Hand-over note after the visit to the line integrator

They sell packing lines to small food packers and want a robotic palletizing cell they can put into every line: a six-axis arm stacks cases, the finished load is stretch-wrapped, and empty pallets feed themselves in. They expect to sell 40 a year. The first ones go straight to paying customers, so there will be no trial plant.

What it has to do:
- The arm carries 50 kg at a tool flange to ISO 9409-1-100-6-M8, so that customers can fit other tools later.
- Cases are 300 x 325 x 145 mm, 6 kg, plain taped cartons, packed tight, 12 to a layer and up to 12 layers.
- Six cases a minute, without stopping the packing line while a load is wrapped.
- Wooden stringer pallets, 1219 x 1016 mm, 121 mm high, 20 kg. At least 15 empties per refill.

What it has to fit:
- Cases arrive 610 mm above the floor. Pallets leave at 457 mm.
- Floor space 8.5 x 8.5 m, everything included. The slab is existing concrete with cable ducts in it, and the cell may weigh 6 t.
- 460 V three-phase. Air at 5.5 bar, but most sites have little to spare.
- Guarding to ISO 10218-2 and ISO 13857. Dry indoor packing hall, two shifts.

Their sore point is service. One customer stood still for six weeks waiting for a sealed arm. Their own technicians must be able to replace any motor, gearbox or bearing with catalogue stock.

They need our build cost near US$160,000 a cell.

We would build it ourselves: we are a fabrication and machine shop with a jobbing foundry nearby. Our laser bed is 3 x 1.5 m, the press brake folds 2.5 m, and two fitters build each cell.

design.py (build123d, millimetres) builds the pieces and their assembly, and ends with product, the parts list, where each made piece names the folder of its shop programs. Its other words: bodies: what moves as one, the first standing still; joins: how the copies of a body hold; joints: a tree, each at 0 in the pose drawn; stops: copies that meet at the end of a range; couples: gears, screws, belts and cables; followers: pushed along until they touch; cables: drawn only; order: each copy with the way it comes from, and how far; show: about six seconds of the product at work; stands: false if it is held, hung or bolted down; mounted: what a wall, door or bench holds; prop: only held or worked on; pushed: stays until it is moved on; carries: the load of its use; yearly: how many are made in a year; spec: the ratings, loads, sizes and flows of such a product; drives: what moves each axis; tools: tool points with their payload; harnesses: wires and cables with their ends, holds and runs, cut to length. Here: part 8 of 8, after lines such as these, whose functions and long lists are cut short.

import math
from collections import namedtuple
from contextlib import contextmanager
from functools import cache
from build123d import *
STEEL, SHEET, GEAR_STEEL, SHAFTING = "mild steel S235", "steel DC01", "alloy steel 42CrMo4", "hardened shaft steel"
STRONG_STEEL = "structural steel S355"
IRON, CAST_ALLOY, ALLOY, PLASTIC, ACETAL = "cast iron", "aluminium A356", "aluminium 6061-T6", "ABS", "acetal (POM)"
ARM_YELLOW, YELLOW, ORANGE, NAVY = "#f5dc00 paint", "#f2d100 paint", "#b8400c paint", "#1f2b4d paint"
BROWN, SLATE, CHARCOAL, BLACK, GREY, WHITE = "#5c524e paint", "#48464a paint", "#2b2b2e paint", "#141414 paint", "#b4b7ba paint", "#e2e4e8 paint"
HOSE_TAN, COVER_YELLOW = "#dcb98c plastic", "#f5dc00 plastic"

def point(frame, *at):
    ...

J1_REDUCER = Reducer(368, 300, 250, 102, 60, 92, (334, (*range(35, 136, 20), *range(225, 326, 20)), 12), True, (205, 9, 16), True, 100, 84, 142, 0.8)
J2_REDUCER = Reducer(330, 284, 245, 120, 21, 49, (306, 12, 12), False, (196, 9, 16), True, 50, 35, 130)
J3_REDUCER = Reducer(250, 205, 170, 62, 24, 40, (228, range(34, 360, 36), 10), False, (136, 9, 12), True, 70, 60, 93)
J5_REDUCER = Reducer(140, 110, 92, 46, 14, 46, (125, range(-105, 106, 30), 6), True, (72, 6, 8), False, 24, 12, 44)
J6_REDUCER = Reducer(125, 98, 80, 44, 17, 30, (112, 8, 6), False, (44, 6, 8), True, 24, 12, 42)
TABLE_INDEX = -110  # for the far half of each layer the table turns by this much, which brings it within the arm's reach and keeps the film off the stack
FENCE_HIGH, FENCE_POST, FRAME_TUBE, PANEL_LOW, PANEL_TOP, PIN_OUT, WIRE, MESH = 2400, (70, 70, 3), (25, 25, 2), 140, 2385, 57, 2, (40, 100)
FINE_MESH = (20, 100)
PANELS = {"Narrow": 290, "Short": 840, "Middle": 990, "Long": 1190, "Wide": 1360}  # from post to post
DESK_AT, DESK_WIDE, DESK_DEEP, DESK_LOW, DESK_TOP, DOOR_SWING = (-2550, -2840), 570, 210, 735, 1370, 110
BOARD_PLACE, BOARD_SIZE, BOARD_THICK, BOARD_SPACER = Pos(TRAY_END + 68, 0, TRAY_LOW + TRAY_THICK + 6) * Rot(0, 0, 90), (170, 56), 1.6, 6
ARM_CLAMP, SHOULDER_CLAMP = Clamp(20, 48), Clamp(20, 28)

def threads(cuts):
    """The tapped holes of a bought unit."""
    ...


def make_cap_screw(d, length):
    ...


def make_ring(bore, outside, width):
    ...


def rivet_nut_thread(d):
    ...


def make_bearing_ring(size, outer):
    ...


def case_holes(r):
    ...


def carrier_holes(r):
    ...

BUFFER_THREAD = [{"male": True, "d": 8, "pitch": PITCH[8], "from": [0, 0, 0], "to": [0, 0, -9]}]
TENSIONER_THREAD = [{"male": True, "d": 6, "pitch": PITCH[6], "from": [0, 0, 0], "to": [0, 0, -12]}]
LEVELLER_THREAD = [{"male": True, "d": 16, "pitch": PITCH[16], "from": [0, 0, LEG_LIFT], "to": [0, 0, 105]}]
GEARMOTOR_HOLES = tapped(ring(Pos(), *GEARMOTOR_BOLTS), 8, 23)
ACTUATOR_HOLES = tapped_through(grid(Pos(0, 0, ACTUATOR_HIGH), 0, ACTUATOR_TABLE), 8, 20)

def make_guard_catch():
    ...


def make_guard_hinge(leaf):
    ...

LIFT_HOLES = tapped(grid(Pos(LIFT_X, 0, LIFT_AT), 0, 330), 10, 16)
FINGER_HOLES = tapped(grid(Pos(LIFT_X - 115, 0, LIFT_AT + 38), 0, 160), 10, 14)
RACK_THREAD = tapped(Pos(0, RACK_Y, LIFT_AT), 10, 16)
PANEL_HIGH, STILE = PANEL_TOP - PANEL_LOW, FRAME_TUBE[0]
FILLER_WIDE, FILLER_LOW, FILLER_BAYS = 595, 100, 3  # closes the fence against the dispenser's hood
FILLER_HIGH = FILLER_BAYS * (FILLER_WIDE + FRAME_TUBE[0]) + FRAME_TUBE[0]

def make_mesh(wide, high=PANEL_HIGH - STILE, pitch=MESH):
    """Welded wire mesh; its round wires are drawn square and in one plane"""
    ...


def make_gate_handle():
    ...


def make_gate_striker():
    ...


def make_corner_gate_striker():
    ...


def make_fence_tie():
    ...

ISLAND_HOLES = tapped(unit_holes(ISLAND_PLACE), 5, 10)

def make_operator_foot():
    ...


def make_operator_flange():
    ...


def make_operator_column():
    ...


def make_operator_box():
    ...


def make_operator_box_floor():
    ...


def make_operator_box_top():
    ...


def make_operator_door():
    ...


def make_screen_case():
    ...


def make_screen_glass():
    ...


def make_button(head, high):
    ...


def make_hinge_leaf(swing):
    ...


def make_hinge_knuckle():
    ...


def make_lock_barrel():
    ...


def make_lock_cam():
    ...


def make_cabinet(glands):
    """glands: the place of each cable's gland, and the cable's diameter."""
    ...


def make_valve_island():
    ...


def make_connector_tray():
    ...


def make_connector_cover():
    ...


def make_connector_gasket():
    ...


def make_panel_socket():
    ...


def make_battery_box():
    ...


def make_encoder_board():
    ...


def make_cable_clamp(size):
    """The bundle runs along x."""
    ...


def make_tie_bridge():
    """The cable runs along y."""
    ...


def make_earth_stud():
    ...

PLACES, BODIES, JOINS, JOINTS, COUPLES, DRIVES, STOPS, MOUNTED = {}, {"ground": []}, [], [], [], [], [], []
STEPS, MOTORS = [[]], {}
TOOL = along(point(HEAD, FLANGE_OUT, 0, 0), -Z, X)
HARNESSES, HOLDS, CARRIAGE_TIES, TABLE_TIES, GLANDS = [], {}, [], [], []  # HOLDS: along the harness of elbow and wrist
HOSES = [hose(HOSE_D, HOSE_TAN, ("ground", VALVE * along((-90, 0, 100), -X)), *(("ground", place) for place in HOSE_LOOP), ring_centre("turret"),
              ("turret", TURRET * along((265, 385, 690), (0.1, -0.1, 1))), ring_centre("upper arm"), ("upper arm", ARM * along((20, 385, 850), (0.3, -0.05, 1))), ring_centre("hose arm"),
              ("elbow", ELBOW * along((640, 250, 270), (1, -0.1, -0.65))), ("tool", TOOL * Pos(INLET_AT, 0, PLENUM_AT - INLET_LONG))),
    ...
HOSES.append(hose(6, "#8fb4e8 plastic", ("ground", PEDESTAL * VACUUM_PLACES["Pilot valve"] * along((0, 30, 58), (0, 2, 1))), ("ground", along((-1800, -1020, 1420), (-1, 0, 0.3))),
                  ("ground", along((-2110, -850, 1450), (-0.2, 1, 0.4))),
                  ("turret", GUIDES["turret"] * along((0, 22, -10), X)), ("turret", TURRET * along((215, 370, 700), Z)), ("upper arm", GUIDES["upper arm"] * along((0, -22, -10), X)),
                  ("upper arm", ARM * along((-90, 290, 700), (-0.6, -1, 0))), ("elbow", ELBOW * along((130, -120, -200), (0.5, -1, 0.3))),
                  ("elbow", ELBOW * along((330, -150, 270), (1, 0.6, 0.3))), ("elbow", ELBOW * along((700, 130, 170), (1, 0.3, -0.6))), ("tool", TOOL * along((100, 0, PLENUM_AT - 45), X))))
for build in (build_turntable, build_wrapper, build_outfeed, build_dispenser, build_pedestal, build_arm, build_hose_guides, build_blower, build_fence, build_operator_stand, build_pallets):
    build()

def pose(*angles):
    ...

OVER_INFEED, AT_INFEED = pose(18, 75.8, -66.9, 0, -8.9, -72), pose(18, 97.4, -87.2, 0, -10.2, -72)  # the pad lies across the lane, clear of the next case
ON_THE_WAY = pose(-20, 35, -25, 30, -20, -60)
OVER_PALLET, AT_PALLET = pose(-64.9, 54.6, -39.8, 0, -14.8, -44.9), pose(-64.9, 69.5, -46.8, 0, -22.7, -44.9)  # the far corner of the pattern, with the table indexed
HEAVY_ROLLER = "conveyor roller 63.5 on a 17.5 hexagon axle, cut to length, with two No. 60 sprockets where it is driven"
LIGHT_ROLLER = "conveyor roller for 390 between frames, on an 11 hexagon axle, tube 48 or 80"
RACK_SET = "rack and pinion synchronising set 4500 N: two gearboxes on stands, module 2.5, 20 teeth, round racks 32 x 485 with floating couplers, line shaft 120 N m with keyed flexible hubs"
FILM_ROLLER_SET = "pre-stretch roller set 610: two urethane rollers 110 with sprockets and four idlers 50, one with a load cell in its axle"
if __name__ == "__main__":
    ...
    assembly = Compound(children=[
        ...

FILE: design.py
        *[at * make_mesh(PANELS["Narrow"] - 2 * PIN_OUT, pitch=FINE_MESH) for at in PLACES["Narrow fine mesh"]],  # Narrow fine mesh
        *[at * make_mesh(PANELS["Long"] - 2 * PIN_OUT, pitch=FINE_MESH) for at in PLACES["Long fine mesh"]],  # Long fine mesh
        *[at * make_mesh(PANELS["Wide"] - 2 * PIN_OUT) for at in PLACES["Wide mesh"]],  # Wide mesh
        *[at * make_mesh(FILLER_WIDE - STILE, FILLER_HIGH - STILE) for at in PLACES["Filler mesh"]],  # Filler mesh
        *[at * make_gate_handle() for at in PLACES["Gate handle"]],  # Gate handle
        *[at * make_gate_striker() for at in PLACES["Gate striker"]],  # Gate striker
        *[at * make_corner_gate_striker() for at in PLACES["Corner gate striker"]],  # Corner gate striker
        *[at * make_fence_tie() for at in PLACES["Fence tie"]],  # Fence tie
        *[at * make_operator_foot() for at in PLACES["Operator foot"]],  # Operator foot
        *[at * make_operator_flange() for at in PLACES["Operator flange"]],  # Operator flange
        *[at * make_operator_column() for at in PLACES["Operator column"]],  # Operator column
        *[at * make_operator_box() for at in PLACES["Operator box"]],  # Operator box
        *[at * make_operator_box_floor() for at in PLACES["Operator box floor"]],  # Operator box floor
        *[at * make_operator_box_top() for at in PLACES["Operator box top"]],  # Operator box top
        *[at * make_operator_door() for at in PLACES["Operator door"]],  # Operator door
        *[at * make_screen_case() for at in PLACES["Touch screen"]],  # Touch screen
        *[at * make_screen_glass() for at in PLACES["Touch screen glass"]],  # Touch screen glass
        *[at * make_button(30, 16) for at in PLACES["Stop button"]],  # Stop button
        *[at * make_button(30, 16) for at in PLACES["Start button"]],  # Start button
        *[at * make_button(30, 16) for at in PLACES["Hold button"]],  # Hold button
        *[at * make_button(30, 16) for at in PLACES["Reset button"]],  # Reset button
        *[at * make_button(56, 34) for at in PLACES["Emergency stop"]],  # Emergency stop
        *[at * make_lock_barrel() for at in PLACES["Door lock"]],  # Door lock
        *[at * make_lock_cam() for at in PLACES["Door lock cam"]],  # Door lock cam
        *[at * make_hinge_leaf(DOOR_SWING) for at in PLACES["Door hinge leaf"]],  # Door hinge leaf
        *[at * make_hinge_knuckle() for at in PLACES["Door hinge knuckle"]],  # Door hinge knuckle
        *[at * make_guard_hinge(leaf=True) for at in PLACES["Guard hinge leaf"]],  # Guard hinge leaf
        *[at * make_guard_hinge(leaf=False) for at in PLACES["Guard hinge knuckle"]],  # Guard hinge knuckle
        *[at * make_guard_catch() for at in PLACES["Guard catch"]],  # Guard catch
        *[at * make_cabinet(GLANDS) for at in PLACES["Control cabinet"]],  # Control cabinet
        *[at * make_valve_island() for at in PLACES["Valve island"]],  # Valve island
        *[at * make_connector_tray() for at in PLACES["Connector tray"]],  # Connector tray
        *[at * make_connector_cover() for at in PLACES["Connector cover"]],  # Connector cover
        *[at * make_connector_gasket() for at in PLACES["Connector gasket"]],  # Connector gasket
        *[at * make_encoder_board() for at in PLACES["Encoder board"]],  # Encoder board
        *[at * make_earth_stud() for at in PLACES["Earth stud"]],  # Earth stud
        *[at * make_panel_socket() for at in PLACES["Panel socket"]],  # Panel socket
        *[at * make_battery_box() for at in PLACES["Battery box"]],  # Battery box
        *[at * make_ring(3.2, 6, BOARD_SPACER) for at in PLACES["Board spacer"]],  # Board spacer
        *[at * make_cable_clamp(ARM_CLAMP) for at in PLACES["Arm cable clamp"]],  # Arm cable clamp
        *[at * make_cable_clamp(SHOULDER_CLAMP) for at in PLACES["Shoulder cable clamp"]],  # Shoulder cable clamp
        *[at * make_tie_bridge() for at in PLACES["Tie bridge"]],  # Tie bridge
        *[at * make_bearing_ring("6820", True) for at in PLACES["Bearing 6820 outer ring"]],  # Bearing 6820 outer ring
        *[at * make_bearing_ring("6820", False) for at in PLACES["Bearing 6820 inner ring"]],  # Bearing 6820 inner ring
        *[at * make_bearing_ring("6814", True) for at in PLACES["Bearing 6814 outer ring"]],  # Bearing 6814 outer ring
        *[at * make_bearing_ring("6814", False) for at in PLACES["Bearing 6814 inner ring"]],  # Bearing 6814 inner ring
        *[at * make_bearing_ring("6001", True) for at in PLACES["Bearing 6001 outer ring"]],  # Bearing 6001 outer ring
        *[at * make_bearing_ring("6001", False) for at in PLACES["Bearing 6001 inner ring"]],  # Bearing 6001 inner ring
        *[at * make_bearing_ring("6208", True) for at in PLACES["Bearing 6208 outer ring"]],  # Bearing 6208 outer ring
        *[at * make_bearing_ring("6208", False) for at in PLACES["Bearing 6208 inner ring"]],  # Bearing 6208 inner ring
        *[at * make_bearing_ring("6305", True) for at in PLACES["Bearing 6305 outer ring"]],  # Bearing 6305 outer ring
        *[at * make_bearing_ring("6305", False) for at in PLACES["Bearing 6305 inner ring"]],  # Bearing 6305 inner ring
        *[at * make_bearing_ring("6813", True) for at in PLACES["Bearing 6813 outer ring"]],  # Bearing 6813 outer ring
        *[at * make_bearing_ring("6813", False) for at in PLACES["Bearing 6813 inner ring"]],  # Bearing 6813 inner ring
        *[at * make_cap_screw(3, 12) for at in PLACES["Cap screw M3x12"]],  # Cap screw M3x12
        *[at * make_cap_screw(4, 6) for at in PLACES["Cap screw M4x6"]],  # Cap screw M4x6
        *[at * make_cap_screw(5, 12) for at in PLACES["Cap screw M5x12"]],  # Cap screw M5x12
        *[at * make_cap_screw(5, 16) for at in PLACES["Cap screw M5x16"]],  # Cap screw M5x16
        *[at * make_cap_screw(6, 16) for at in PLACES["Cap screw M6x16"]],  # Cap screw M6x16
        *[at * make_cap_screw(6, 25) for at in PLACES["Cap screw M6x25"]],  # Cap screw M6x25
        *[at * make_cap_screw(6, 35) for at in PLACES["Cap screw M6x35"]],  # Cap screw M6x35
        *[at * make_cap_screw(8, 25) for at in PLACES["Cap screw M8x25"]],  # Cap screw M8x25
        *[at * make_cap_screw(8, 50) for at in PLACES["Cap screw M8x50"]],  # Cap screw M8x50
        *[at * make_cap_screw(10, 20) for at in PLACES["Cap screw M10x20"]],  # Cap screw M10x20
        *[at * make_cap_screw(10, 25) for at in PLACES["Cap screw M10x25"]],  # Cap screw M10x25
        *[at * make_cap_screw(10, 35) for at in PLACES["Cap screw M10x35"]],  # Cap screw M10x35
        *[at * make_cap_screw(12, 35) for at in PLACES["Cap screw M12x35"]],  # Cap screw M12x35
        *[at * make_cap_screw(12, 50) for at in PLACES["Cap screw M12x50"]],  # Cap screw M12x50
        *[at * make_cap_screw(16, 55) for at in PLACES["Cap screw M16x55"]],  # Cap screw M16x55
        *[at * make_cap_screw(20, 55) for at in PLACES["Cap screw M20x55"]],  # Cap screw M20x55
    ])

product = {
    "name": "Robotic palletizing cell with a six-axis industrial robot arm",
    "yearly": 40,
    "pieces": {
        "J1 motor stator": {"bought": "J1 AC servo motor 4 kW 22 N m 4500 rpm with 35 N m brake and absolute encoder", "finish": BLACK, "grams": 15960},
        "J1 motor rotor": {"bought": "J1 AC servo motor 4 kW 22 N m 4500 rpm with 35 N m brake and absolute encoder", "finish": "steel", "grams": 5040},
        "J2 motor stator": {"bought": "J2 AC servo motor 5.5 kW 30 N m 4500 rpm with 35 N m brake and absolute encoder", "finish": BLACK, "grams": 19760},
        "J2 motor rotor": {"bought": "J2 AC servo motor 5.5 kW 30 N m 4500 rpm with 35 N m brake and absolute encoder", "finish": "steel", "grams": 6240},
        "J3 motor stator": {"bought": "J3 AC servo motor 2.5 kW 12 N m 4500 rpm with 12 N m brake and absolute encoder", "finish": BLACK, "grams": 10260},
        "J3 motor rotor": {"bought": "J3 AC servo motor 2.5 kW 12 N m 4500 rpm with 12 N m brake and absolute encoder", "finish": "steel", "grams": 3240},
        "Wrist motor stator": {"bought": "wrist AC servo motor 1 kW 4 N m 4500 rpm with 5 N m brake and absolute encoder", "finish": BLACK, "grams": 4028},
        "Wrist motor rotor": {"bought": "wrist AC servo motor 1 kW 4 N m 4500 rpm with 5 N m brake and absolute encoder", "finish": "steel", "grams": 1272},
        "J1 reducer case": {"bought": "hollow cycloidal reducer RV-200C 34.86:1, 1960 N m, with angular contact main bearings, with its case O-ring", "finish": "blackened steel", "grams": 24464, "threads": threads(case_holes(J1_REDUCER))},
        "J1 reducer carrier": {"bought": "hollow cycloidal reducer RV-200C 34.86:1, 1960 N m, with angular contact main bearings, with its case O-ring", "finish": "blackened steel", "grams": 30302, "threads": threads(carrier_holes(J1_REDUCER))},
        "J1 reducer input": {"bought": "hollow cycloidal reducer RV-200C 34.86:1, 1960 N m, with angular contact main bearings, with its case O-ring", "finish": "blackened steel", "grams": 834},
        "J2 reducer case": {"bought": "cycloidal reducer RV-320E 141:1, 3136 N m, with angular contact main bearings, with its case O-ring", "finish": "blackened steel", "grams": 19492},
        "J2 reducer carrier": {"bought": "cycloidal reducer RV-320E 141:1, 3136 N m, with angular contact main bearings, with its case O-ring", "finish": "blackened steel", "grams": 24144, "threads": threads(carrier_holes(J2_REDUCER))},
        "J2 reducer input": {"bought": "cycloidal reducer RV-320E 141:1, 3136 N m, with angular contact main bearings, with its case O-ring", "finish": "blackened steel", "grams": 664},
        "J3 reducer case": {"bought": "hollow cycloidal reducer RV-120C 36.75:1, 1176 N m, with angular contact main bearings, with its case O-ring", "finish": "blackened steel", "grams": 8580},
        "J3 reducer carrier": {"bought": "hollow cycloidal reducer RV-120C 36.75:1, 1176 N m, with angular contact main bearings, with its case O-ring", "finish": "blackened steel", "grams": 10628, "threads": threads(carrier_holes(J3_REDUCER))},
        "J3 reducer input": {"bought": "hollow cycloidal reducer RV-120C 36.75:1, 1176 N m, with angular contact main bearings, with its case O-ring", "finish": "blackened steel", "grams": 292},
        "J4 reducer case": {"bought": "hollow cycloidal reducer size 140 59:1, 245 N m, with crossed roller bearing, with its case O-ring", "finish": "blackened steel", "grams": 1716},
        "J4 reducer carrier": {"bought": "hollow cycloidal reducer size 140 59:1, 245 N m, with crossed roller bearing, with its case O-ring", "finish": "blackened steel", "grams": 2126},
        "J4 reducer input": {"bought": "hollow cycloidal reducer size 140 59:1, 245 N m, with crossed roller bearing, with its case O-ring", "finish": "blackened steel", "grams": 58},
        "J5 reducer case": {"bought": "cycloidal reducer size 140 79:1, 245 N m, with crossed roller bearing, with its case O-ring", "finish": "blackened steel", "grams": 1936, "threads": threads(case_holes(J5_REDUCER))},
        "J5 reducer carrier": {"bought": "cycloidal reducer size 140 79:1, 245 N m, with crossed roller bearing, with its case O-ring", "finish": "blackened steel", "grams": 2398},
        "J5 reducer input": {"bought": "cycloidal reducer size 140 79:1, 245 N m, with crossed roller bearing, with its case O-ring", "finish": "blackened steel", "grams": 66},
        "J6 reducer case": {"bought": "cycloidal reducer size 125 81:1, 167 N m, with crossed roller bearing, with its case O-ring", "finish": "blackened steel", "grams": 1364},
        "J6 reducer carrier": {"bought": "cycloidal reducer size 125 81:1, 167 N m, with crossed roller bearing, with its case O-ring", "finish": "blackened steel", "grams": 1690, "threads": threads(carrier_holes(J6_REDUCER))},
        "J6 reducer input": {"bought": "cycloidal reducer size 125 81:1, 167 N m, with crossed roller bearing, with its case O-ring", "finish": "blackened steel", "grams": 46},
        "J1 centre gear": {"folder": "j1_centre_gear", "material": GEAR_STEEL, "finish": "steel"},
        "J1 pinion": {"folder": "j1_pinion", "material": GEAR_STEEL, "finish": "steel"},
        "J3 centre gear": {"folder": "j3_centre_gear", "material": GEAR_STEEL, "finish": "steel"},
        "J3 pinion": {"folder": "j3_pinion", "material": GEAR_STEEL, "finish": "steel"},
        "J4 gear": {"folder": "j4_gear", "material": GEAR_STEEL, "finish": "steel"},
        "J5 gear": {"folder": "j5_gear", "material": GEAR_STEEL, "finish": "steel"},
        "J6 gear": {"folder": "j6_gear", "material": GEAR_STEEL, "finish": "steel"},
        "J4 pinion": {"folder": "j4_pinion", "material": GEAR_STEEL, "finish": "steel"},
        "J5 pinion": {"folder": "j5_pinion", "material": GEAR_STEEL, "finish": "steel"},
        "J6 pinion": {"folder": "j6_pinion", "material": GEAR_STEEL, "finish": "steel"},
        "J5 driving mitre gear": {"bought": "hardened mitre gear module 2, 28 teeth, bore 25, cross-drilled", "finish": "blackened steel", "grams": 230},
        "J5 driven mitre gear": {"bought": "hardened mitre gear module 2, 28 teeth, bore 12, cross-drilled", "finish": "blackened steel", "grams": 290},
        "J6 driving mitre gear": {"bought": "hardened mitre gear module 2, 18 teeth, bore 12, cross-drilled in a front boss", "finish": "blackened steel", "grams": 65},
        "J6 mitre gear": {"bought": "hardened mitre gear module 2, 18 teeth, bore 12, cross-drilled", "finish": "blackened steel", "grams": 55},
        "Cross pin": {"bought": "ISO2338 3x20"},
        "Short cross pin": {"bought": "ISO2338 3x10"},
        "Drive pin": {"bought": "ISO2338 6x8"},
        "Input key": {"bought": "parallel key DIN 6885 A 4 x 4 x 20", "finish": "steel", "grams": 2.4},
        "Pinion set screw": {"bought": "ISO4026 M4x6"},
        "Grease plug": {"bought": "ISO4026 M8x8"},
        "Base": {"folder": "base", "material": IRON, "finish": BLACK},
        "Waist pipe": {"folder": "waist_pipe", "material": "steel C45", "finish": "steel"},
        "Waist stop ring": {"folder": "waist_stop_ring", "material": STEEL, "finish": BLACK},
        "Waist stop dog": {"folder": "waist_stop_dog", "material": STEEL, "finish": BLACK},
        "Stop dog": {"folder": "stop_dog", "material": STEEL, "finish": BLACK},
        "Waist stop pin": {"folder": "waist_stop_pin", "material": GEAR_STEEL, "finish": "blackened steel"},
        "Waist stop block": {"folder": "waist_stop_block", "material": STEEL, "finish": BLACK},
        "Waist buffer": {"bought": "urethane buffer 30 x 20 with stud M8", "finish": "black rubber", "grams": 30, "threads": BUFFER_THREAD},
        "Turret": {"folder": "turret", "material": IRON, "finish": ARM_YELLOW},
        "Shoulder cover": {"folder": "shoulder_cover", "material": PLASTIC, "finish": COVER_YELLOW},
        "Waist cover": {"folder": "waist_cover", "material": PLASTIC, "finish": COVER_YELLOW},
        "Cable guard": {"folder": "cable_guard", "material": STEEL, "finish": ARM_YELLOW},
        "Cable guard wall": {"folder": "cable_guard_wall", "material": STEEL, "finish": ARM_YELLOW},
        "Shoulder stop": {"folder": "shoulder_stop", "material": STRONG_STEEL, "finish": ARM_YELLOW},
        "Shoulder stop foot": {"folder": "shoulder_stop_foot", "material": STRONG_STEEL, "finish": ARM_YELLOW},
        "Upper arm": {"folder": "upper_arm", "material": IRON, "finish": ARM_YELLOW},
        "Shoulder cap": {"folder": "shoulder_cap", "material": STEEL, "finish": ARM_YELLOW},
        "Elbow cap": {"folder": "elbow_cap", "material": STEEL, "finish": ARM_YELLOW},
        "Elbow pipe": {"folder": "elbow_pipe", "material": "steel C45", "finish": "steel"},
        "Elbow housing": {"folder": "elbow_housing", "material": CAST_ALLOY, "finish": ARM_YELLOW},
        "Elbow cover": {"folder": "elbow_cover", "material": PLASTIC, "finish": COVER_YELLOW},
        "Forearm": {"folder": "forearm", "material": CAST_ALLOY, "finish": ARM_YELLOW},
        "J4 shaft": {"folder": "j4_shaft", "material": SHAFTING, "finish": "steel"},
        "J5 shaft": {"folder": "j5_shaft", "material": SHAFTING, "finish": "steel"},
        "J6 shaft": {"folder": "j6_shaft", "material": SHAFTING, "finish": "steel"},
        "Wrist fork": {"folder": "wrist_fork", "material": CAST_ALLOY, "finish": ARM_YELLOW},
        "Wrist head": {"folder": "wrist_head", "material": CAST_ALLOY, "finish": ARM_YELLOW},
        "Bearing cartridge": {"folder": "bearing_cartridge", "material": "steel C45", "finish": "blackened steel"},
        "Rear thrust ring": {"folder": "rear_thrust_ring", "material": SHEET, "finish": "steel"},
        "Front thrust ring": {"folder": "front_thrust_ring", "material": SHEET, "finish": "steel"},
        "Cross shaft": {"folder": "cross_shaft", "material": GEAR_STEEL, "finish": "steel"},
        "J5 input shaft": {"folder": "j5_input_shaft", "material": GEAR_STEEL, "finish": "steel"},
        "J6 input shaft": {"folder": "j6_input_shaft", "material": GEAR_STEEL, "finish": "steel"},
        "Belt tensioner stud": {"bought": "toothed idler pulley 5M, 20 teeth, with ball bearings on an eccentric stud", "finish": "steel", "threads": TENSIONER_THREAD, "grams": 14},
        "Belt tensioner roller": {"bought": "toothed idler pulley 5M, 20 teeth, with ball bearings on an eccentric stud", "finish": "aluminium", "grams": 35},
        "Steady bush": {"bought": "sintered bronze bush 12 x 15 x 20", "finish": "brass", "grams": 9},
        "Shoulder grommet": {"bought": "rubber grommet for a hole of 118", "finish": "black rubber", "material": "rubber"},
        "Washer M8": {"bought": "ISO7089 M8"},
        "Clinch nut M5": {"bought": "CLINCH M5"},
        "Rivet nut M5": {"bought": "knurled flush rivet nut M5", "finish": "zinc steel", "threads": threads(rivet_nut_thread(5))},
        "Rivet nut M6": {"bought": "knurled flush rivet nut M6", "finish": "zinc steel", "threads": threads(rivet_nut_thread(6))},
        "Rivet nut M10": {"bought": "knurled flush rivet nut M10", "finish": "zinc steel", "threads": threads(rivet_nut_thread(10))},
        "Wrist pulley": {"bought": "timing pulley 5M, 32 teeth, 15 wide, with clamp bush for 12", "finish": "aluminium", "grams": 95},
        "Wrist belt": {"bought": "toothed belt 490-5M-15", "finish": "black rubber", "grams": 30, "material": "rubber"},
        "Washer M6": {"bought": "ISO7089 M6"},
        "Needle bearing": {"bought": "drawn cup needle bearing HK1210", "finish": "steel", "grams": 5},
        "Large needle bearing": {"bought": "drawn cup needle bearing HK2512", "finish": "steel", "grams": 20},
        "Waist seal": {"bought": "radial shaft seal 72x85x8 NBR", "finish": "black rubber", "grams": 20, "material": "rubber NBR"},
        "Elbow seal": {"bought": "radial shaft seal 52x68x8 NBR", "finish": "black rubber", "grams": 18, "material": "rubber NBR"},
        "Forearm seal": {"bought": "radial shaft seal 40x52x7 NBR", "finish": "black rubber", "grams": 12, "material": "rubber NBR"},
        "Wrist seal": {"bought": "radial shaft seal 12x22x7 NBR", "finish": "black rubber", "grams": 4, "material": "rubber NBR"},
        "O-ring 83x2": {"bought": "ORING 83x2", "finish": "black rubber", "material": "rubber NBR"},
        "O-ring 116x2": {"bought": "ORING 115x2", "finish": "black rubber", "material": "rubber NBR"},
        "Shoulder buffer": {"bought": "urethane buffer 40 x 15 with stud M8", "finish": "black rubber", "grams": 45, "threads": BUFFER_THREAD},
        "Belt cover": {"folder": "belt_cover", "material": CAST_ALLOY, "finish": ARM_YELLOW},
        "Tool flange": {"folder": "tool_flange", "material": "steel C45", "finish": "blackened steel"},
        "Dowel": {"bought": "ISO2338 8x20"},
        "Stop dowel": {"bought": "heavy slotted spring pin ISO 8752 16 x 40", "finish": "blackened steel", "grams": 36},
        "Diamond pin": {"bought": "hardened diamond locating pin 8 x 20, shank ground to p6", "finish": "steel", "grams": 7},
        "Gripper adapter": {"folder": "gripper_adapter", "material": ALLOY, "finish": "#3a3fa0 paint"},
        "Gripper pilot": {"folder": "gripper_pilot", "material": ALLOY, "finish": "aluminium"},
        "Gripper post": {"folder": "gripper_post", "material": ALLOY, "finish": "aluminium"},
        "Gripper body": {"folder": "gripper_body", "material": ALLOY, "finish": "aluminium"},
        "Valve plate": {"folder": "valve_plate", "material": ALLOY, "finish": "aluminium"},
        "Suction pad": {"folder": "suction_pad", "material": "foam", "finish": "#303032 plastic"},
        "Hose inlet": {"folder": "hose_inlet", "material": ALLOY, "finish": "aluminium"},
        "Release valve": {"bought": "air-piloted vacuum release valve G1/2", "finish": CHARCOAL, "grams": 600},
        "Floor anchor": {"bought": "wedge anchor 12 mm with nut and washer", "finish": "zinc steel"},
        "Levelling foot": {"bought": "levelling foot M16 with lock nut and anchor plate", "finish": "zinc steel", "material": STEEL, "threads": LEVELLER_THREAD},
        "Heavy anchor": {"bought": "wedge anchor 20 mm with nut and washer", "finish": "zinc steel"},
        "Roller gearmotor": {"bought": "geared motor 0.56 kW 460 V 45 rpm 110 N m", "finish": CHARCOAL, "grams": 15000, "threads": threads(GEARMOTOR_HOLES)},
        "Roller gearmotor shaft": {"bought": "geared motor 0.56 kW 460 V 45 rpm 110 N m", "finish": "steel", "grams": 490},
        "Brake gearmotor": {"bought": "geared motor 0.75 kW 460 V 70 rpm 95 N m with brake and encoder", "finish": NAVY, "grams": 16000, "threads": threads(GEARMOTOR_HOLES)},
        "Brake gearmotor shaft": {"bought": "geared motor 0.75 kW 460 V 70 rpm 95 N m with brake and encoder", "finish": "steel", "grams": 490},
        "Light gearmotor": {"bought": "geared motor 0.37 kW 460 V 90 rpm 36 N m, reversible", "finish": "#77797f paint", "grams": 13000, "threads": threads(GEARMOTOR_HOLES)},
        "Light gearmotor shaft": {"bought": "geared motor 0.37 kW 460 V 90 rpm 36 N m, reversible", "finish": "steel", "grams": 490},
        "Drive sprocket": {"bought": "sprocket No. 60, 16 teeth, with keyed taper clamp bush for 25", "finish": "blackened steel", "grams": 700},
        "Hoist idler stud": {"bought": "flanged idler stud 40", "finish": "zinc steel", "grams": 2500, "threads": threads(GEARMOTOR_HOLES)},
        "Hoist idler sprocket": {"bought": "idler sprocket No. 60, 16 teeth, with bronze bush for 40", "finish": "blackened steel", "grams": 700},
        "Clamp collar": {"bought": "slit clamp collar 40 x 60 x 15 with its screw", "finish": "blackened steel", "grams": 180},
        "Pallet roller": {"bought": HEAVY_ROLLER, "finish": "zinc steel", "grams": 10600},
        "Table roller": {"bought": HEAVY_ROLLER, "finish": "#6a625e paint", "grams": 10600},
        "Roller axle end": {"bought": HEAVY_ROLLER, "finish": "steel"},
        "Long end roller": {"bought": HEAVY_ROLLER, "finish": "#6a625e paint", "grams": 8500},
        "Middle end roller": {"bought": HEAVY_ROLLER, "finish": "#6a625e paint", "grams": 7100},
        "Short end roller": {"bought": HEAVY_ROLLER, "finish": "#6a625e paint", "grams": 4300},
        "Transfer roller": {"bought": HEAVY_ROLLER, "finish": "zinc steel", "grams": 1500},
        "Case roller": {"bought": LIGHT_ROLLER, "finish": "zinc steel", "grams": 800},
        "Case roller axle": {"bought": LIGHT_ROLLER, "finish": "steel"},
        "Tail pulley": {"bought": LIGHT_ROLLER, "finish": "zinc steel", "grams": 1800},
        "Slow stretch roller": {"bought": FILM_ROLLER_SET, "finish": "black rubber", "grams": 5000},
        "Fast stretch roller": {"bought": FILM_ROLLER_SET, "finish": "black rubber", "grams": 4500},
        "Guide roller": {"bought": FILM_ROLLER_SET, "finish": "aluminium", "grams": 700},
        "Film roller axle": {"bought": FILM_ROLLER_SET, "finish": "steel"},
        "Roller chain": {"bought": "roller chain No. 60, 32 links", "finish": "blackened steel", "grams": 928},
        "Short chain": {"bought": "roller chain No. 60, 30 links", "finish": "blackened steel", "grams": 870},
        "Table chain": {"bought": "roller chain No. 60, 174 links", "finish": "blackened steel", "grams": 5046},
        "Hoist chain": {"bought": "roller chain No. 60, 306 links", "finish": "blackened steel", "grams": 8874},
        "Attachment plate": {"bought": "WK-2 attachment plate for roller chain No. 60", "finish": "blackened steel", "grams": 20},
        "Stretch chain": {"bought": "roller chain No. 35, 56 links", "finish": "blackened steel", "grams": 170},
        "Rotary actuator": {"bought": "pneumatic rotary actuator 35 N m at 6 bar, with flow controls, 3 J shock absorbers and end sensors", "finish": BLACK, "grams": 2600},
        "Rotary actuator table": {"bought": "pneumatic rotary actuator 35 N m at 6 bar, with flow controls, 3 J shock absorbers and end sensors", "finish": "blackened steel", "grams": 900, "threads": threads(ACTUATOR_HOLES)},
        "Wiper coupling": {"bought": "flanged flexible coupling with taper clamp bush for 30", "finish": "blackened steel", "grams": 900},
        "Pillow block": {"bought": "pillow block bearing UCP206 with clamp collar", "finish": NAVY, "grams": 1100},
        "Pillow block ring": {"bought": "pillow block bearing UCP206 with clamp collar", "finish": "steel", "grams": 200},
        "Vacuum filter": {"bought": "inline vacuum filter 2 inch", "finish": BLACK, "grams": 3500},
        "Reversing valve": {"bought": "four-port blower reversing valve 2 inch with relief valve and blow-off silencer, 24 V", "finish": "aluminium", "grams": 3500},
        "Air lock-out valve": {"bought": "modular air lock-out valve G1/2", "finish": "#c0281e plastic", "grams": 450},
        "Pilot valve": {"bought": "modular 3/2 solenoid valve, 24 V", "finish": CHARCOAL, "grams": 300},
        "Photo sensor": {"bought": "diffuse photoelectric sensor 24 V with background suppression", "finish": CHARCOAL, "grams": 180},
        "Light curtain": {"bought": "safety light curtain 1650 mm in a column, with muting inputs, 24 V", "finish": YELLOW, "grams": 3200},
        "Curtain bracket": {"bought": "swivel band clamp for a light curtain on a 70 post", "finish": YELLOW, "grams": 750},
        "Infeed curtain": {"bought": "safety light curtain 1800 mm, 14 mm resolution, with blanking for the conveyor, 24 V", "finish": YELLOW, "grams": 2200},
        "Gate switch": {"bought": "magnetic gate lock 500 N with coded sensor and stop button, 24 V", "finish": GREY, "grams": 800},
        "Reset station": {"bought": "button box with stop button and light curtain reset, 24 V", "finish": GREY, "grams": 600},
        "Signal tower": {"bought": "signal tower on a pole, four tiers, 24 V 5 W", "finish": "black plastic", "grams": 700},
        "Signal tiers": {"bought": "signal tower on a pole, four tiers, 24 V 5 W", "finish": "#f0e8e8 plastic", "grams": 200},
        "Photo eye": {"bought": "diffuse photoelectric sensor 24 V, side window", "finish": CHARCOAL, "grams": 180},
        "Gap eye": {"bought": "retroreflective photoelectric sensor 24 V in its guard box", "finish": NAVY, "grams": 900},
        "Reflector": {"bought": "round prism reflector 82 on an angled boss", "finish": "white plastic", "grams": 30},
        "Carriage box": {"bought": "terminal box 24 V with load cell amplifier and film-break lamp", "finish": CHARCOAL, "grams": 900},
        "Field block": {"bought": "EtherNet/IP field input and output block 24 V", "finish": GREY, "grams": 350},
        "Pedestal foot": {"folder": "pedestal_foot", "material": STEEL, "finish": CHARCOAL},
        "Pedestal column": {"folder": "pedestal_column", "material": STEEL, "finish": CHARCOAL},
        "Pedestal gusset": {"folder": "pedestal_gusset", "material": STEEL, "finish": CHARCOAL},
        "Pedestal top": {"folder": "pedestal_top", "material": STEEL, "finish": CHARCOAL},
        "Vacuum bracket": {"folder": "vacuum_bracket", "material": STEEL, "finish": CHARCOAL},
        "Stand leg": {"folder": "stand_leg", "material": STEEL, "finish": SLATE},
        "Stand rail": {"folder": "stand_rail", "material": STEEL, "finish": SLATE},
        "Stand top": {"folder": "stand_top", "material": STEEL, "finish": BROWN},
        "Stand tab": {"folder": "stand_tab", "material": STEEL, "finish": SLATE},
        "Robot controller": {"bought": "robot controller cabinet 460 V with six-axis amplifier, stop board, safe axis limits and EtherNet/IP port", "finish": CHARCOAL, "grams": 120000},
        "Teach pendant": {"bought": "robot teach pendant 24 V with enabling switch and stop button", "finish": CHARCOAL, "grams": 1100},
        "Blower": {"bought": "side-channel blower 4 kW 460 V", "finish": WHITE, "grams": 62000},
        "Turret rod": {"folder": "turret_rod", "material": STEEL, "finish": BLACK},
        "Hose mast": {"folder": "hose_mast", "material": SHAFTING, "finish": BLACK},
        "Hose cross rod": {"folder": "hose_cross_rod", "material": STEEL, "finish": BLACK},
        "Hose top rod": {"folder": "hose_top_rod", "material": STEEL, "finish": BLACK},
        "Hose rail stub": {"folder": "hose_rail_stub", "material": STEEL, "finish": BLACK},
        "Hose rail": {"folder": "hose_rail", "material": STEEL, "finish": BLACK},
        "Swivel clamp sleeve": {"bought": "swivel clamp for 25 mm rods, 90 degrees, with friction brake", "finish": BLACK, "grams": 120},
        "Swivel clamp head": {"bought": "swivel clamp for 25 mm rods, 90 degrees, with friction brake", "finish": BLACK, "grams": 260},
        "Hose guide holder": {"bought": "dress pack clamp with guide ring 70", "finish": "black plastic", "grams": 220},
        "Hose guide ring": {"bought": "dress pack clamp with guide ring 70", "finish": "#f2d100 plastic", "grams": 200},
        "Outfeed left rail": {"folder": "outfeed_left_rail", "material": STEEL, "finish": BROWN},
        "Outfeed right rail": {"folder": "outfeed_right_rail", "material": STEEL, "finish": BROWN},
        "Supply rail": {"folder": "supply_rail", "material": STEEL, "finish": BROWN},
        "Table rail": {"folder": "table_rail", "material": STEEL, "finish": NAVY},
        "Outfeed chain guard": {"folder": "outfeed_chain_guard", "material": SHEET, "finish": YELLOW},
        "Outfeed chain pan": {"folder": "outfeed_chain_pan", "material": SHEET, "finish": BROWN},
        "Supply chain guard": {"folder": "supply_chain_guard", "material": SHEET, "finish": YELLOW},
        "Table chain guard": {"folder": "table_chain_guard", "material": SHEET, "finish": CHARCOAL},
        "Cross beam": {"folder": "cross_beam", "material": STEEL, "finish": BROWN},
        "Conveyor leg": {"folder": "conveyor_leg", "material": STEEL, "finish": BROWN},
        "Leg tab": {"folder": "leg_tab", "material": STEEL, "finish": BROWN},
        "Leg brace": {"folder": "leg_brace", "material": STEEL, "finish": BROWN},
        "Drive guard side": {"folder": "drive_guard_side", "material": SHEET, "finish": BROWN},
        "Drive guard tray": {"folder": "drive_guard_tray", "material": SHEET, "finish": BROWN},
        "Drive plate": {"folder": "drive_plate", "material": STEEL, "finish": BROWN},
        "End stop": {"folder": "end_stop", "material": STEEL, "finish": BROWN},
        "End stop tab": {"folder": "end_stop_tab", "material": STEEL, "finish": BROWN},
        "Photo eye bracket": {"folder": "photo_eye_bracket", "material": STEEL, "finish": YELLOW},
        "Gap eye bracket": {"folder": "gap_eye_bracket", "material": STEEL, "finish": NAVY},
        "Mounting strap": {"folder": "mounting_strap", "material": STEEL, "finish": NAVY},
        "Roller lug": {"folder": "roller_lug", "material": STEEL, "finish": NAVY},
        "Pallet": {"bought": "wooden stringer pallet 1219 x 1016", "finish": "pine", "grams": 20000, "prop": True, "material": "pine"},
        "Case": {"bought": "filled carton 300 x 325 x 145", "finish": "#cfa872 paint", "grams": 6000, "prop": True},
        "Table base": {"folder": "table_base", "material": STEEL, "finish": NAVY},
        "Table wheel fork": {"bought": "rigid castor 160 x 50, polyurethane, 600 kg", "finish": "zinc steel", "grams": 2000},
        "Table wheel": {"bought": "rigid castor 160 x 50, polyurethane, 600 kg", "finish": "#8a3a1c plastic", "grams": 2600},
        "King post": {"folder": "king_post", "material": "steel C45", "finish": "blackened steel"},
        "Table hub": {"folder": "table_hub", "material": STEEL, "finish": "steel"},
        "Track disc": {"folder": "track_disc", "material": STEEL, "finish": NAVY},
        "Table tie": {"folder": "table_tie", "material": STEEL, "finish": NAVY},
        "Table outrigger": {"folder": "table_outrigger", "material": STEEL, "finish": NAVY},
        "Slip ring stator": {"bought": "slip ring, 3 phases and earth 10 A 600 V and 12 screened signal ways, with rotary union for two air lines", "finish": "aluminium", "grams": 700},
        "Slip ring rotor": {"bought": "slip ring, 3 phases and earth 10 A 600 V and 12 screened signal ways, with rotary union for two air lines", "finish": "aluminium", "grams": 800},
        "Table sprocket": {"bought": "bolt-on sprocket No. 60, 68 teeth, bore 140, six holes", "finish": "blackened steel", "grams": 10000},
        "Left deck": {"folder": "left_deck", "material": STEEL, "finish": NAVY},
        "Right deck": {"folder": "right_deck", "material": STEEL, "finish": NAVY},
        "Deck skirt": {"folder": "deck_skirt", "material": STEEL, "finish": NAVY},
        "Table end plate": {"folder": "table_end_plate", "material": STEEL, "finish": NAVY},
        "Film deflector": {"folder": "film_deflector", "material": STEEL, "finish": YELLOW},
        "Film clamp base": {"folder": "film_clamp_base", "material": STEEL, "finish": NAVY},
        "Film clamp arm": {"folder": "film_clamp_arm", "material": STEEL, "finish": BLACK},
        "Film clamp anvil": {"bought": "sponge rubber block 40 x 15 x 150", "finish": "black rubber", "grams": 20, "material": "rubber"},
        "Cable grommet": {"bought": "ribbed push-in rubber grommet for a hole of 68", "finish": "black rubber", "material": "rubber"},
        "Mast base": {"folder": "mast_base", "material": STEEL, "finish": NAVY},
        "Table drive guard": {"folder": "table_drive_guard", "material": STEEL, "finish": YELLOW},
        "Mast column": {"folder": "mast_column", "material": STEEL, "finish": BLACK},
        "Hoist plate": {"folder": "hoist_plate", "material": STEEL, "finish": BLACK},
        "Lower left mast shell": {"folder": "lower_left_mast_shell", "material": SHEET, "finish": CHARCOAL},
        "Lower right mast shell": {"folder": "lower_right_mast_shell", "material": SHEET, "finish": NAVY},
        "Upper left mast shell": {"folder": "upper_left_mast_shell", "material": SHEET, "finish": CHARCOAL},
        "Upper right mast shell": {"folder": "upper_right_mast_shell", "material": SHEET, "finish": CHARCOAL},
        "Mast back": {"folder": "mast_back", "material": SHEET, "finish": CHARCOAL},
        "Mast hatch": {"folder": "mast_hatch", "material": SHEET, "finish": CHARCOAL},
        "Mast cap": {"folder": "mast_cap", "material": STEEL, "finish": NAVY},
        "Column plug": {"folder": "column_plug", "material": STEEL, "finish": BLACK},
        "Shell post": {"folder": "shell_post", "material": STEEL, "finish": BLACK},
        "Carriage sleeve": {"folder": "carriage_sleeve", "material": STEEL, "finish": BLACK},
        "Sleeve liner": {"bought": "acetal half slide bush for 150 square tube", "finish": "white plastic", "grams": 220, "material": "acetal (POM)"},
        "Carriage arm": {"folder": "carriage_arm", "material": STEEL, "finish": BLACK},
        "Chain anchor": {"folder": "chain_anchor", "material": STEEL, "finish": BLACK},
        "Carriage floor": {"folder": "carriage_floor", "material": STEEL, "finish": CHARCOAL},
        "Carriage roof": {"folder": "carriage_roof", "material": STEEL, "finish": NAVY},
        "Carriage pillar": {"folder": "carriage_pillar", "material": STEEL, "finish": NAVY},
        "Stretch guard": {"folder": "stretch_guard", "material": STEEL, "finish": "#55565c paint"},
        "Film spindle": {"folder": "film_spindle", "material": STEEL, "finish": CHARCOAL},
        "Core plug": {"folder": "core_plug", "material": ACETAL, "finish": "black plastic"},
        "Film roll": {"bought": "stretch film roll 508 mm, 20 um", "finish": "#e6e2da plastic", "grams": 14500, "prop": True},
        "Brake washer": {"bought": "felt friction washer 26 x 90 x 3", "finish": CHARCOAL, "material": "felt"},
        "Wiper post": {"folder": "wiper_post", "material": STEEL, "finish": NAVY},
        "Wiper bracket": {"folder": "wiper_bracket", "material": STEEL, "finish": NAVY},
        "Wiper shaft": {"folder": "wiper_shaft", "material": STEEL, "finish": NAVY},
        "Wiper gusset": {"folder": "wiper_gusset", "material": STEEL, "finish": NAVY},
        "Wiper arm": {"folder": "wiper_arm", "material": STEEL, "finish": NAVY},
        "Wiper upright": {"folder": "wiper_upright", "material": STEEL, "finish": NAVY},
        "Wiper shield": {"folder": "wiper_shield", "material": STEEL, "finish": NAVY},
        "Film cutter": {"bought": "impulse hot-wire film cutter 540 mm, 24 V 100 W, with insulators, tension spring and thermal fuse", "finish": "steel", "grams": 220},
        "Wiper paddle": {"folder": "wiper_paddle", "material": "foam", "finish": "#18181a plastic"},
        "Wiper bar": {"folder": "wiper_bar", "material": ALLOY, "finish": "aluminium"},
        "Wiper pad": {"folder": "wiper_pad", "material": "foam", "finish": "#18181a plastic"},
        "Dispenser leg": {"folder": "dispenser_leg", "material": STEEL, "finish": BROWN},
        "Dispenser hood": {"folder": "dispenser_hood", "material": STEEL, "finish": BROWN},
        "Dispenser skirt": {"folder": "dispenser_skirt", "material": SHEET, "finish": BROWN},
        "Magazine liner": {"folder": "magazine_liner", "material": STEEL, "finish": BROWN},
        "Hood top": {"folder": "hood_top", "material": STEEL, "finish": BROWN},
        "Magazine wall": {"folder": "magazine_wall", "material": STEEL, "finish": BROWN},
        "Wall cap": {"folder": "wall_cap", "material": STEEL, "finish": BROWN},
        "Lower magazine panel": {"folder": "lower_magazine_panel", "material": STEEL, "finish": SLATE},
        "Upper magazine panel": {"folder": "upper_magazine_panel", "material": STEEL, "finish": SLATE},
        "Magazine rib": {"folder": "magazine_rib", "material": STEEL, "finish": BROWN},
        "Magazine tie": {"folder": "magazine_tie", "material": STEEL, "finish": BROWN},
        "Magazine sill": {"folder": "magazine_sill", "material": STEEL, "finish": BROWN},
        "Lift cylinder": {"bought": "air cylinder ISO 15552 with flange and self-aligning rod plate, bore 100, stroke 250, 6 bar, with position transmitter and spring-applied rod lock", "finish": CHARCOAL, "grams": 9500},
        "Lift ram": {"bought": "air cylinder ISO 15552 with flange and self-aligning rod plate, bore 100, stroke 250, 6 bar, with position transmitter and spring-applied rod lock", "finish": "steel", "grams": 7300, "threads": threads(LIFT_HOLES)},

        "Fork cylinder": {"bought": "guided air cylinder, bore 40, stroke 100, 6 bar, with position sensor", "finish": "aluminium", "grams": 4200},
        "Fork ram": {"bought": "guided air cylinder, bore 40, stroke 100, 6 bar, with position sensor", "finish": "steel", "grams": 3500, "threads": threads(FINGER_HOLES)},
        "Lift beam": {"folder": "lift_beam", "material": STEEL, "finish": ORANGE},
        "Lift base": {"folder": "lift_base", "material": STEEL, "finish": GREY},
        "Rack housing": {"bought": RACK_SET, "finish": "aluminium", "grams": 3000},
        "Lift rack": {"bought": RACK_SET, "finish": "steel", "grams": 3200, "threads": threads(RACK_THREAD)},
        "Line shaft": {"bought": RACK_SET, "finish": "steel", "grams": 6900},
        "Lift guide bar": {"folder": "lift_guide_bar", "material": SHAFTING, "finish": "steel"},
        "Lift guide tube": {"folder": "lift_guide_tube", "material": STEEL, "finish": ORANGE},
        "Lift guide bush": {"folder": "lift_guide_bush", "material": ACETAL, "finish": "white plastic"},
        "Lift beam end": {"folder": "lift_beam_end", "material": STEEL, "finish": ORANGE},
        "Pallet fork": {"folder": "pallet_fork", "material": "structural steel S355", "finish": ORANGE},
        "Fork rest": {"folder": "fork_rest", "material": STEEL, "finish": ORANGE},
        "Fork bridge": {"folder": "fork_bridge", "material": STEEL, "finish": ORANGE},
        "Infeed rail": {"folder": "infeed_rail", "material": STEEL, "finish": "#2e2826 paint"},
        "Infeed drive rail": {"folder": "infeed_drive_rail", "material": STEEL, "finish": "#2e2826 paint"},
        "Infeed edge strip": {"folder": "infeed_edge_strip", "material": STEEL, "finish": YELLOW},
        "Infeed saddle": {"folder": "infeed_saddle", "material": STEEL, "finish": CHARCOAL},
        "Infeed leg": {"folder": "infeed_leg", "material": STEEL, "finish": CHARCOAL},
        "Belt slider": {"folder": "belt_slider", "material": STEEL, "finish": "#2e2826 paint"},
        "Case stop": {"folder": "case_stop", "material": STEEL, "finish": "#2e2826 paint"},
        "Case guide": {"folder": "case_guide", "material": STEEL, "finish": "#2e2826 paint"},
        "Case guide tab": {"folder": "case_guide_tab", "material": STEEL, "finish": "#2e2826 paint"},
        "Infeed pan": {"folder": "infeed_pan", "material": SHEET, "finish": "#2e2826 paint"},
        "Tail guard": {"folder": "tail_guard", "material": SHEET, "finish": "#2e2826 paint"},
        "Wear strip": {"bought": "self-adhesive polyethylene wear strip on sponge, 40 x 12", "finish": "black plastic", "material": "foam", "grams": 220},
        "Head pulley": {"bought": "crowned belt pulley 80 x 44, with keyed taper clamp bush for 25", "finish": "aluminium", "grams": 520},
        "Infeed belt": {"bought": "endless flat belt 40 x 3", "finish": "black rubber", "grams": 950, "material": "rubber"},
        "Fence foot": {"folder": "fence_foot", "material": STEEL, "finish": YELLOW},
        "Round foot": {"folder": "round_foot", "material": STEEL, "finish": YELLOW},
        "Fence post": {"folder": "fence_post", "material": STEEL, "finish": YELLOW},
        "Post cap": {"bought": "ribbed tube plug 70 x 70", "finish": "#f2d100 plastic", "grams": 45},
        "End clamp": {"bought": "fence panel band clip, end type", "finish": BLACK, "grams": 650},
        "Line clamp": {"bought": "fence panel band clip, line type", "finish": BLACK, "grams": 650},
        "Corner clamp": {"bought": "fence panel band clip, corner type", "finish": BLACK, "grams": 650},
        "Panel stile": {"folder": "panel_stile", "material": STEEL, "finish": BLACK},
        "Filler tube": {"folder": "filler_tube", "material": STEEL, "finish": BLACK},
        "Magazine filler": {"folder": "magazine_filler", "material": STEEL, "finish": YELLOW},
        "Panel mullion": {"folder": "panel_mullion", "material": STEEL, "finish": BLACK},
        "Narrow panel rail": {"folder": "narrow_panel_rail", "material": STEEL, "finish": BLACK},
        "Short panel rail": {"folder": "short_panel_rail", "material": STEEL, "finish": BLACK},
        "Middle panel rail": {"folder": "middle_panel_rail", "material": STEEL, "finish": BLACK},
        "Long panel rail": {"folder": "long_panel_rail", "material": STEEL, "finish": BLACK},
        "Wide panel rail": {"folder": "wide_panel_rail", "material": STEEL, "finish": BLACK},
        "Short mesh": {"bought": "welded wire mesh 40 x 100 x 2, cut to size", "finish": BLACK, "material": STEEL},
        "Middle mesh": {"bought": "welded wire mesh 40 x 100 x 2, cut to size", "finish": BLACK, "material": STEEL},
        "Long mesh": {"bought": "welded wire mesh 40 x 100 x 2, cut to size", "finish": BLACK, "material": STEEL},
        "Narrow fine mesh": {"bought": "welded wire mesh 20 x 100 x 2, cut to size", "finish": BLACK, "material": STEEL},
        "Long fine mesh": {"bought": "welded wire mesh 20 x 100 x 2, cut to size", "finish": BLACK, "material": STEEL},
        "Wide mesh": {"bought": "welded wire mesh 40 x 100 x 2, cut to size", "finish": BLACK, "material": STEEL},
        "Filler mesh": {"bought": "welded wire mesh 40 x 100 x 2, cut to size", "finish": BLACK, "material": STEEL},
        "Gate handle": {"bought": "weld-on bow handle 180", "finish": "#a02020 paint", "material": STEEL},
        "Gate striker": {"folder": "gate_striker", "material": STEEL, "finish": BLACK},
        "Corner gate striker": {"folder": "corner_gate_striker", "material": STEEL, "finish": BLACK},
        "Fence tie": {"folder": "fence_tie", "material": STEEL, "finish": WHITE},
        "Operator foot": {"folder": "operator_foot", "material": STEEL, "finish": GREY},
        "Operator flange": {"folder": "operator_flange", "material": STEEL, "finish": GREY},
        "Operator column": {"folder": "operator_column", "material": STEEL, "finish": GREY},
        "Operator box": {"folder": "operator_box", "material": STEEL, "finish": GREY},
        "Operator box floor": {"folder": "operator_box_floor", "material": STEEL, "finish": GREY},
        "Operator box top": {"folder": "operator_box_top", "material": STEEL, "finish": GREY},
        "Operator door": {"folder": "operator_door", "material": STEEL, "finish": GREY},
        "Touch screen": {"bought": "touch panel 19 inch, 24 V 40 W, with clamp brackets", "finish": "black plastic", "grams": 5200},
        "Touch screen glass": {"bought": "touch panel 19 inch, 24 V 40 W, with clamp brackets", "finish": "#e8eef8 plastic", "grams": 700},
        "Stop button": {"bought": "lit push button 30 mm, 24 V, stop, with clamp ring", "finish": "#b02020 plastic", "grams": 70},
        "Start button": {"bought": "lit push button 30 mm, 24 V, start, with clamp ring", "finish": "#1c7a3c plastic", "grams": 70},
        "Hold button": {"bought": "lit push button 30 mm, 24 V, hold, with clamp ring", "finish": "#e0c020 plastic", "grams": 70},
        "Reset button": {"bought": "lit push button 30 mm, 24 V, reset, with clamp ring", "finish": "#2050b0 plastic", "grams": 70},
        "Emergency stop": {"bought": "emergency stop button 30 mm, two channels, with clamp ring", "finish": "#d83018 plastic", "grams": 120},
        "Door lock": {"bought": "quarter-turn cam lock with clamp nut and friction brake", "finish": "chrome", "grams": 100},
        "Door lock cam": {"bought": "quarter-turn cam lock with clamp nut and friction brake", "finish": "chrome", "grams": 50},
        "Door hinge leaf": {"bought": "weld-on lift-off hinge 70 with a stop at 110 degrees", "finish": GREY, "material": STEEL},
        "Door hinge knuckle": {"bought": "weld-on lift-off hinge 70 with a stop at 110 degrees", "finish": GREY, "material": STEEL},
        "Guard hinge leaf": {"bought": "weld-on lift-off hinge 70, left hand, with a stop at 60 degrees", "finish": CHARCOAL, "material": STEEL},
        "Guard hinge knuckle": {"bought": "weld-on lift-off hinge 70, left hand, with a stop at 60 degrees", "finish": CHARCOAL, "material": STEEL},
        "Guard catch": {"bought": "weld-on magnetic door catch 100 N", "finish": CHARCOAL, "material": STEEL},
        "Control cabinet": {"bought": "control cabinet 460 V with main switch, fuses, PLC, EtherNet/IP switch, inverters, safety relay and gland plate", "finish": "#a9a7a4 paint", "grams": 260000, "threads": threads(ISLAND_HOLES)},
        "Valve island": {"bought": "EtherNet/IP valve island 24 V: two 5/3 closed-centre, four 5/2 and two 3/2 valves, with safety dump valve", "finish": "aluminium", "grams": 3200},
        "Connector tray": {"folder": "connector_tray", "material": STEEL, "finish": BLACK},
        "Connector cover": {"folder": "connector_cover", "material": SHEET, "finish": BLACK},
        "Connector gasket": {"bought": "self-adhesive closed-cell EPDM sponge sheet 5 mm, cut to size", "finish": "black rubber", "material": "foam", "grams": 55},
        "Encoder board": {"folder": "encoder_board", "material": "FR4", "finish": "#1c6b3a plastic"},
        "Earth stud": {"bought": "weld-on earth stud 6 mm with its flange nut", "finish": "zinc steel", "material": STEEL},
        "Panel socket": {"bought": "heavy-duty screened modular panel socket size 10B, 600 V, with its crimp inserts of 40 A, 16 A or 5 A", "finish": CHARCOAL, "grams": 190},
        "Battery box": {"bought": "encoder battery box with four alkaline cells, 6 V", "finish": "black plastic", "grams": 380},
        "Board spacer": {"bought": "nylon spacer 3.2 x 6 x 6", "finish": "white plastic", "material": "PA6"},
        "Arm cable clamp": {"bought": "hinged cable clamp 20, 48 high", "finish": "black plastic", "grams": 20},
        "Shoulder cable clamp": {"bought": "hinged cable clamp 20, 28 high", "finish": "black plastic", "grams": 20},
        "Tie bridge": {"bought": "weld-on cable tie mount", "finish": "zinc steel", "material": STEEL},
        "Bearing 6820 outer ring": {"bought": "sealed ball bearing 6820-2RS 100x125x13", "finish": "steel", "grams": 194},
        "Bearing 6820 inner ring": {"bought": "sealed ball bearing 6820-2RS 100x125x13", "finish": "steel", "grams": 104},
        "Bearing 6814 outer ring": {"bought": "sealed ball bearing 6814-2RS 70x90x10", "finish": "steel", "grams": 85},
        "Bearing 6814 inner ring": {"bought": "sealed ball bearing 6814-2RS 70x90x10", "finish": "steel", "grams": 46},
        "Bearing 6001 outer ring": {"bought": "BEARING 6001"},
        "Bearing 6001 inner ring": {"bought": "BEARING 6001"},
        "Bearing 6208 outer ring": {"bought": "sealed ball bearing 6208-2RS 40x80x18", "finish": "steel", "grams": 229},
        "Bearing 6208 inner ring": {"bought": "sealed ball bearing 6208-2RS 40x80x18", "finish": "steel", "grams": 123},
        "Bearing 6305 outer ring": {"bought": "open ball bearing 6305 25x62x17", "finish": "steel", "grams": 145},
        "Bearing 6305 inner ring": {"bought": "open ball bearing 6305 25x62x17", "finish": "steel", "grams": 78},
        "Bearing 6813 outer ring": {"bought": "sealed ball bearing 6813-2RS 65x85x10", "finish": "steel", "grams": 80},
        "Bearing 6813 inner ring": {"bought": "sealed ball bearing 6813-2RS 65x85x10", "finish": "steel", "grams": 43},
        "Cap screw M3x12": {"bought": "ISO4762 M3x12", "finish": "zinc steel"},
        "Cap screw M4x6": {"bought": "ISO4762 M4x6", "finish": "zinc steel"},
        "Cap screw M5x12": {"bought": "ISO4762 M5x12", "finish": "zinc steel"},
        "Cap screw M5x16": {"bought": "ISO4762 M5x16", "finish": "zinc steel"},
        "Cap screw M6x16": {"bought": "ISO4762 M6x16", "finish": "zinc steel"},
        "Cap screw M6x25": {"bought": "ISO4762 M6x25", "finish": "zinc steel"},
        "Cap screw M6x35": {"bought": "ISO4762 M6x35", "finish": "zinc steel"},
        "Cap screw M8x25": {"bought": "ISO4762 M8x25", "finish": "zinc steel"},
        "Cap screw M8x50": {"bought": "ISO4762 M8x50", "finish": "zinc steel"},
        "Cap screw M10x20": {"bought": "ISO4762 M10x20", "finish": "zinc steel"},
        "Cap screw M10x25": {"bought": "ISO4762 M10x25", "finish": "zinc steel"},
        "Cap screw M10x35": {"bought": "ISO4762 M10x35", "finish": "zinc steel"},
        "Cap screw M12x35": {"bought": "ISO4762 M12x35", "finish": "zinc steel"},
        "Cap screw M12x50": {"bought": "ISO4762 M12x50", "finish": "zinc steel"},
        "Cap screw M16x55": {"bought": "ISO4762 M16x55", "finish": "zinc steel"},
        "Cap screw M20x55": {"bought": "ISO4762 M20x55", "finish": "zinc steel"},
    },
    "bodies": BODIES,
    "joins": JOINS,
    "joints": JOINTS,
    "couples": COUPLES,
    "stops": STOPS,
    "followers": [{"joint": "waist stop", "between": ["Waist stop dog-1", "Waist buffer-1", "Waist buffer-2"], "pushed": True}],
    "drives": DRIVES,
    "tools": [{"on": "Tool flange-1", "at": point(TOOL), "payload_kg": 50}],
    "carries": [{"on": [f"Table roller-{k}" for k in range(3, 11)], "newtons": 9000}],  # a pallet with twelve layers of cases
    "order": STEPS[0],
    "stands": False,
    "mounted": MOUNTED,
    "harnesses": HARNESSES,
    # Supply rails
    #   460 V three-phase, 30 A, from the plant to the control cabinet: its contactors and inverters feed the geared motors (1.8 A each), the
    #     blower (7 A) and the robot controller (16 A), each by a cable of its own from the floor ducts; the table's roller motor through the slip ring's
    #     power rings. Hoist and table motor have their brake pair in the screened motor cable, and their encoder on a screened cable of its own.
    #   Up to 460 V three-phase from the controller's six servo amplifiers: J1 (13 A, 2.5 mm2) and J2 (17.7 A, 4 mm2) by cable RM1 and the harness Waist and
    #     shoulder; J3 (7.1 A, 1.5 mm2) and J4 to J6 (2.5 A, 0.75 mm2) by cable RM2 and the harness Elbow and wrist.
    #   24 V, 1 A an axis, from the controller's brake relays: each brake has its own pair in its motor's plug, and shuts without power.
    #   5 V, 1.8 A, from the controller by cable RP1 (1.5 mm2) to the encoder board, and from there by a screened cable (0.34 mm2) to each of the six encoders, whose
    #     data pairs go back the same way. Four cells, 6 V, keep the count of turns while the controller is off.
    #   EtherNet/IP, from the cabinet's switch to the robot controller (start, case waiting, table indexed, arm clear, vacuum, release), to the valve island, and to the
    #     field block on the pedestal, which switches the reversing and pilot valves. The teach pendant plugs into the controller.
    #   24 V, 20 A, from the cabinet. At its PLC: the touch screen, buttons, the film cutter's timed relay (4.2 A), the case, pallet, home and cylinder
    #     sensors (those on the table by the slip ring's signal rings), and by the carriage box the height eye and the load cell that sets the film motor's speed.
    #     At its safety relay: the three light curtains, the gate locks and the emergency stops; it drops the contactors and the film cutter, vents the valve island, which
    #     sets the lifts' rod locks, and opens both channels of the controller's stop circuit, which has a screened cable of its own.
    #   Earth: a core in each mains cable, and a 6 mm2 lead from the cabinet's bar to a stud on each frame that carries one; the turning table by the earth ring.
    #   Air, 5.5 bar, from the lock-out valve: by the valve island to the dispenser's cylinders and rod locks, the wiper and, through the slip ring, the film clamp; by the pilot
    #     valve to the gripper's release valve. The blower draws the vacuum through the filter, the reversing valve and the arm's hose, and blows off through the silencer.
    "cables": HOSES,
    "spec": {"grams": 5_000_000, "volts": 460, "watts": 12000, "mates": [["Tool flange-1", "PCD 100"]]},
    "show": [{"move": {**OVER_INFEED, "infeed": 720}, "seconds": 1.2},
             {"move": AT_INFEED, "seconds": 0.5},
             {"move": OVER_INFEED, "seconds": 0.5},
             {"move": {**ON_THE_WAY, "turntable": TABLE_INDEX}, "seconds": 1.3},
             {"move": OVER_PALLET, "seconds": 0.7},
             {"move": AT_PALLET, "seconds": 0.5},
             {"move": OVER_PALLET, "seconds": 0.4},
             {"move": pose(0, 0, 0, 0, 0, 0), "seconds": 0.8},
             {"move": {"turntable": 360, "carriage": 1100, "film feed": 720, "film mandrel": 320, "right lift": 160}, "seconds": 2.2},
             {"move": {"carriage": 0, "film clamp": -90, "right lift": 0}, "seconds": 0.7},
             {"move": {"film clamp": 0, "wiper": 45}, "seconds": 0.6},
             {"move": {"wiper": 0, "table rollers": 900, "outfeed rollers": 900, "supply rollers": 900, "load": 500, "next pallet": 500}, "seconds": 1}],
}
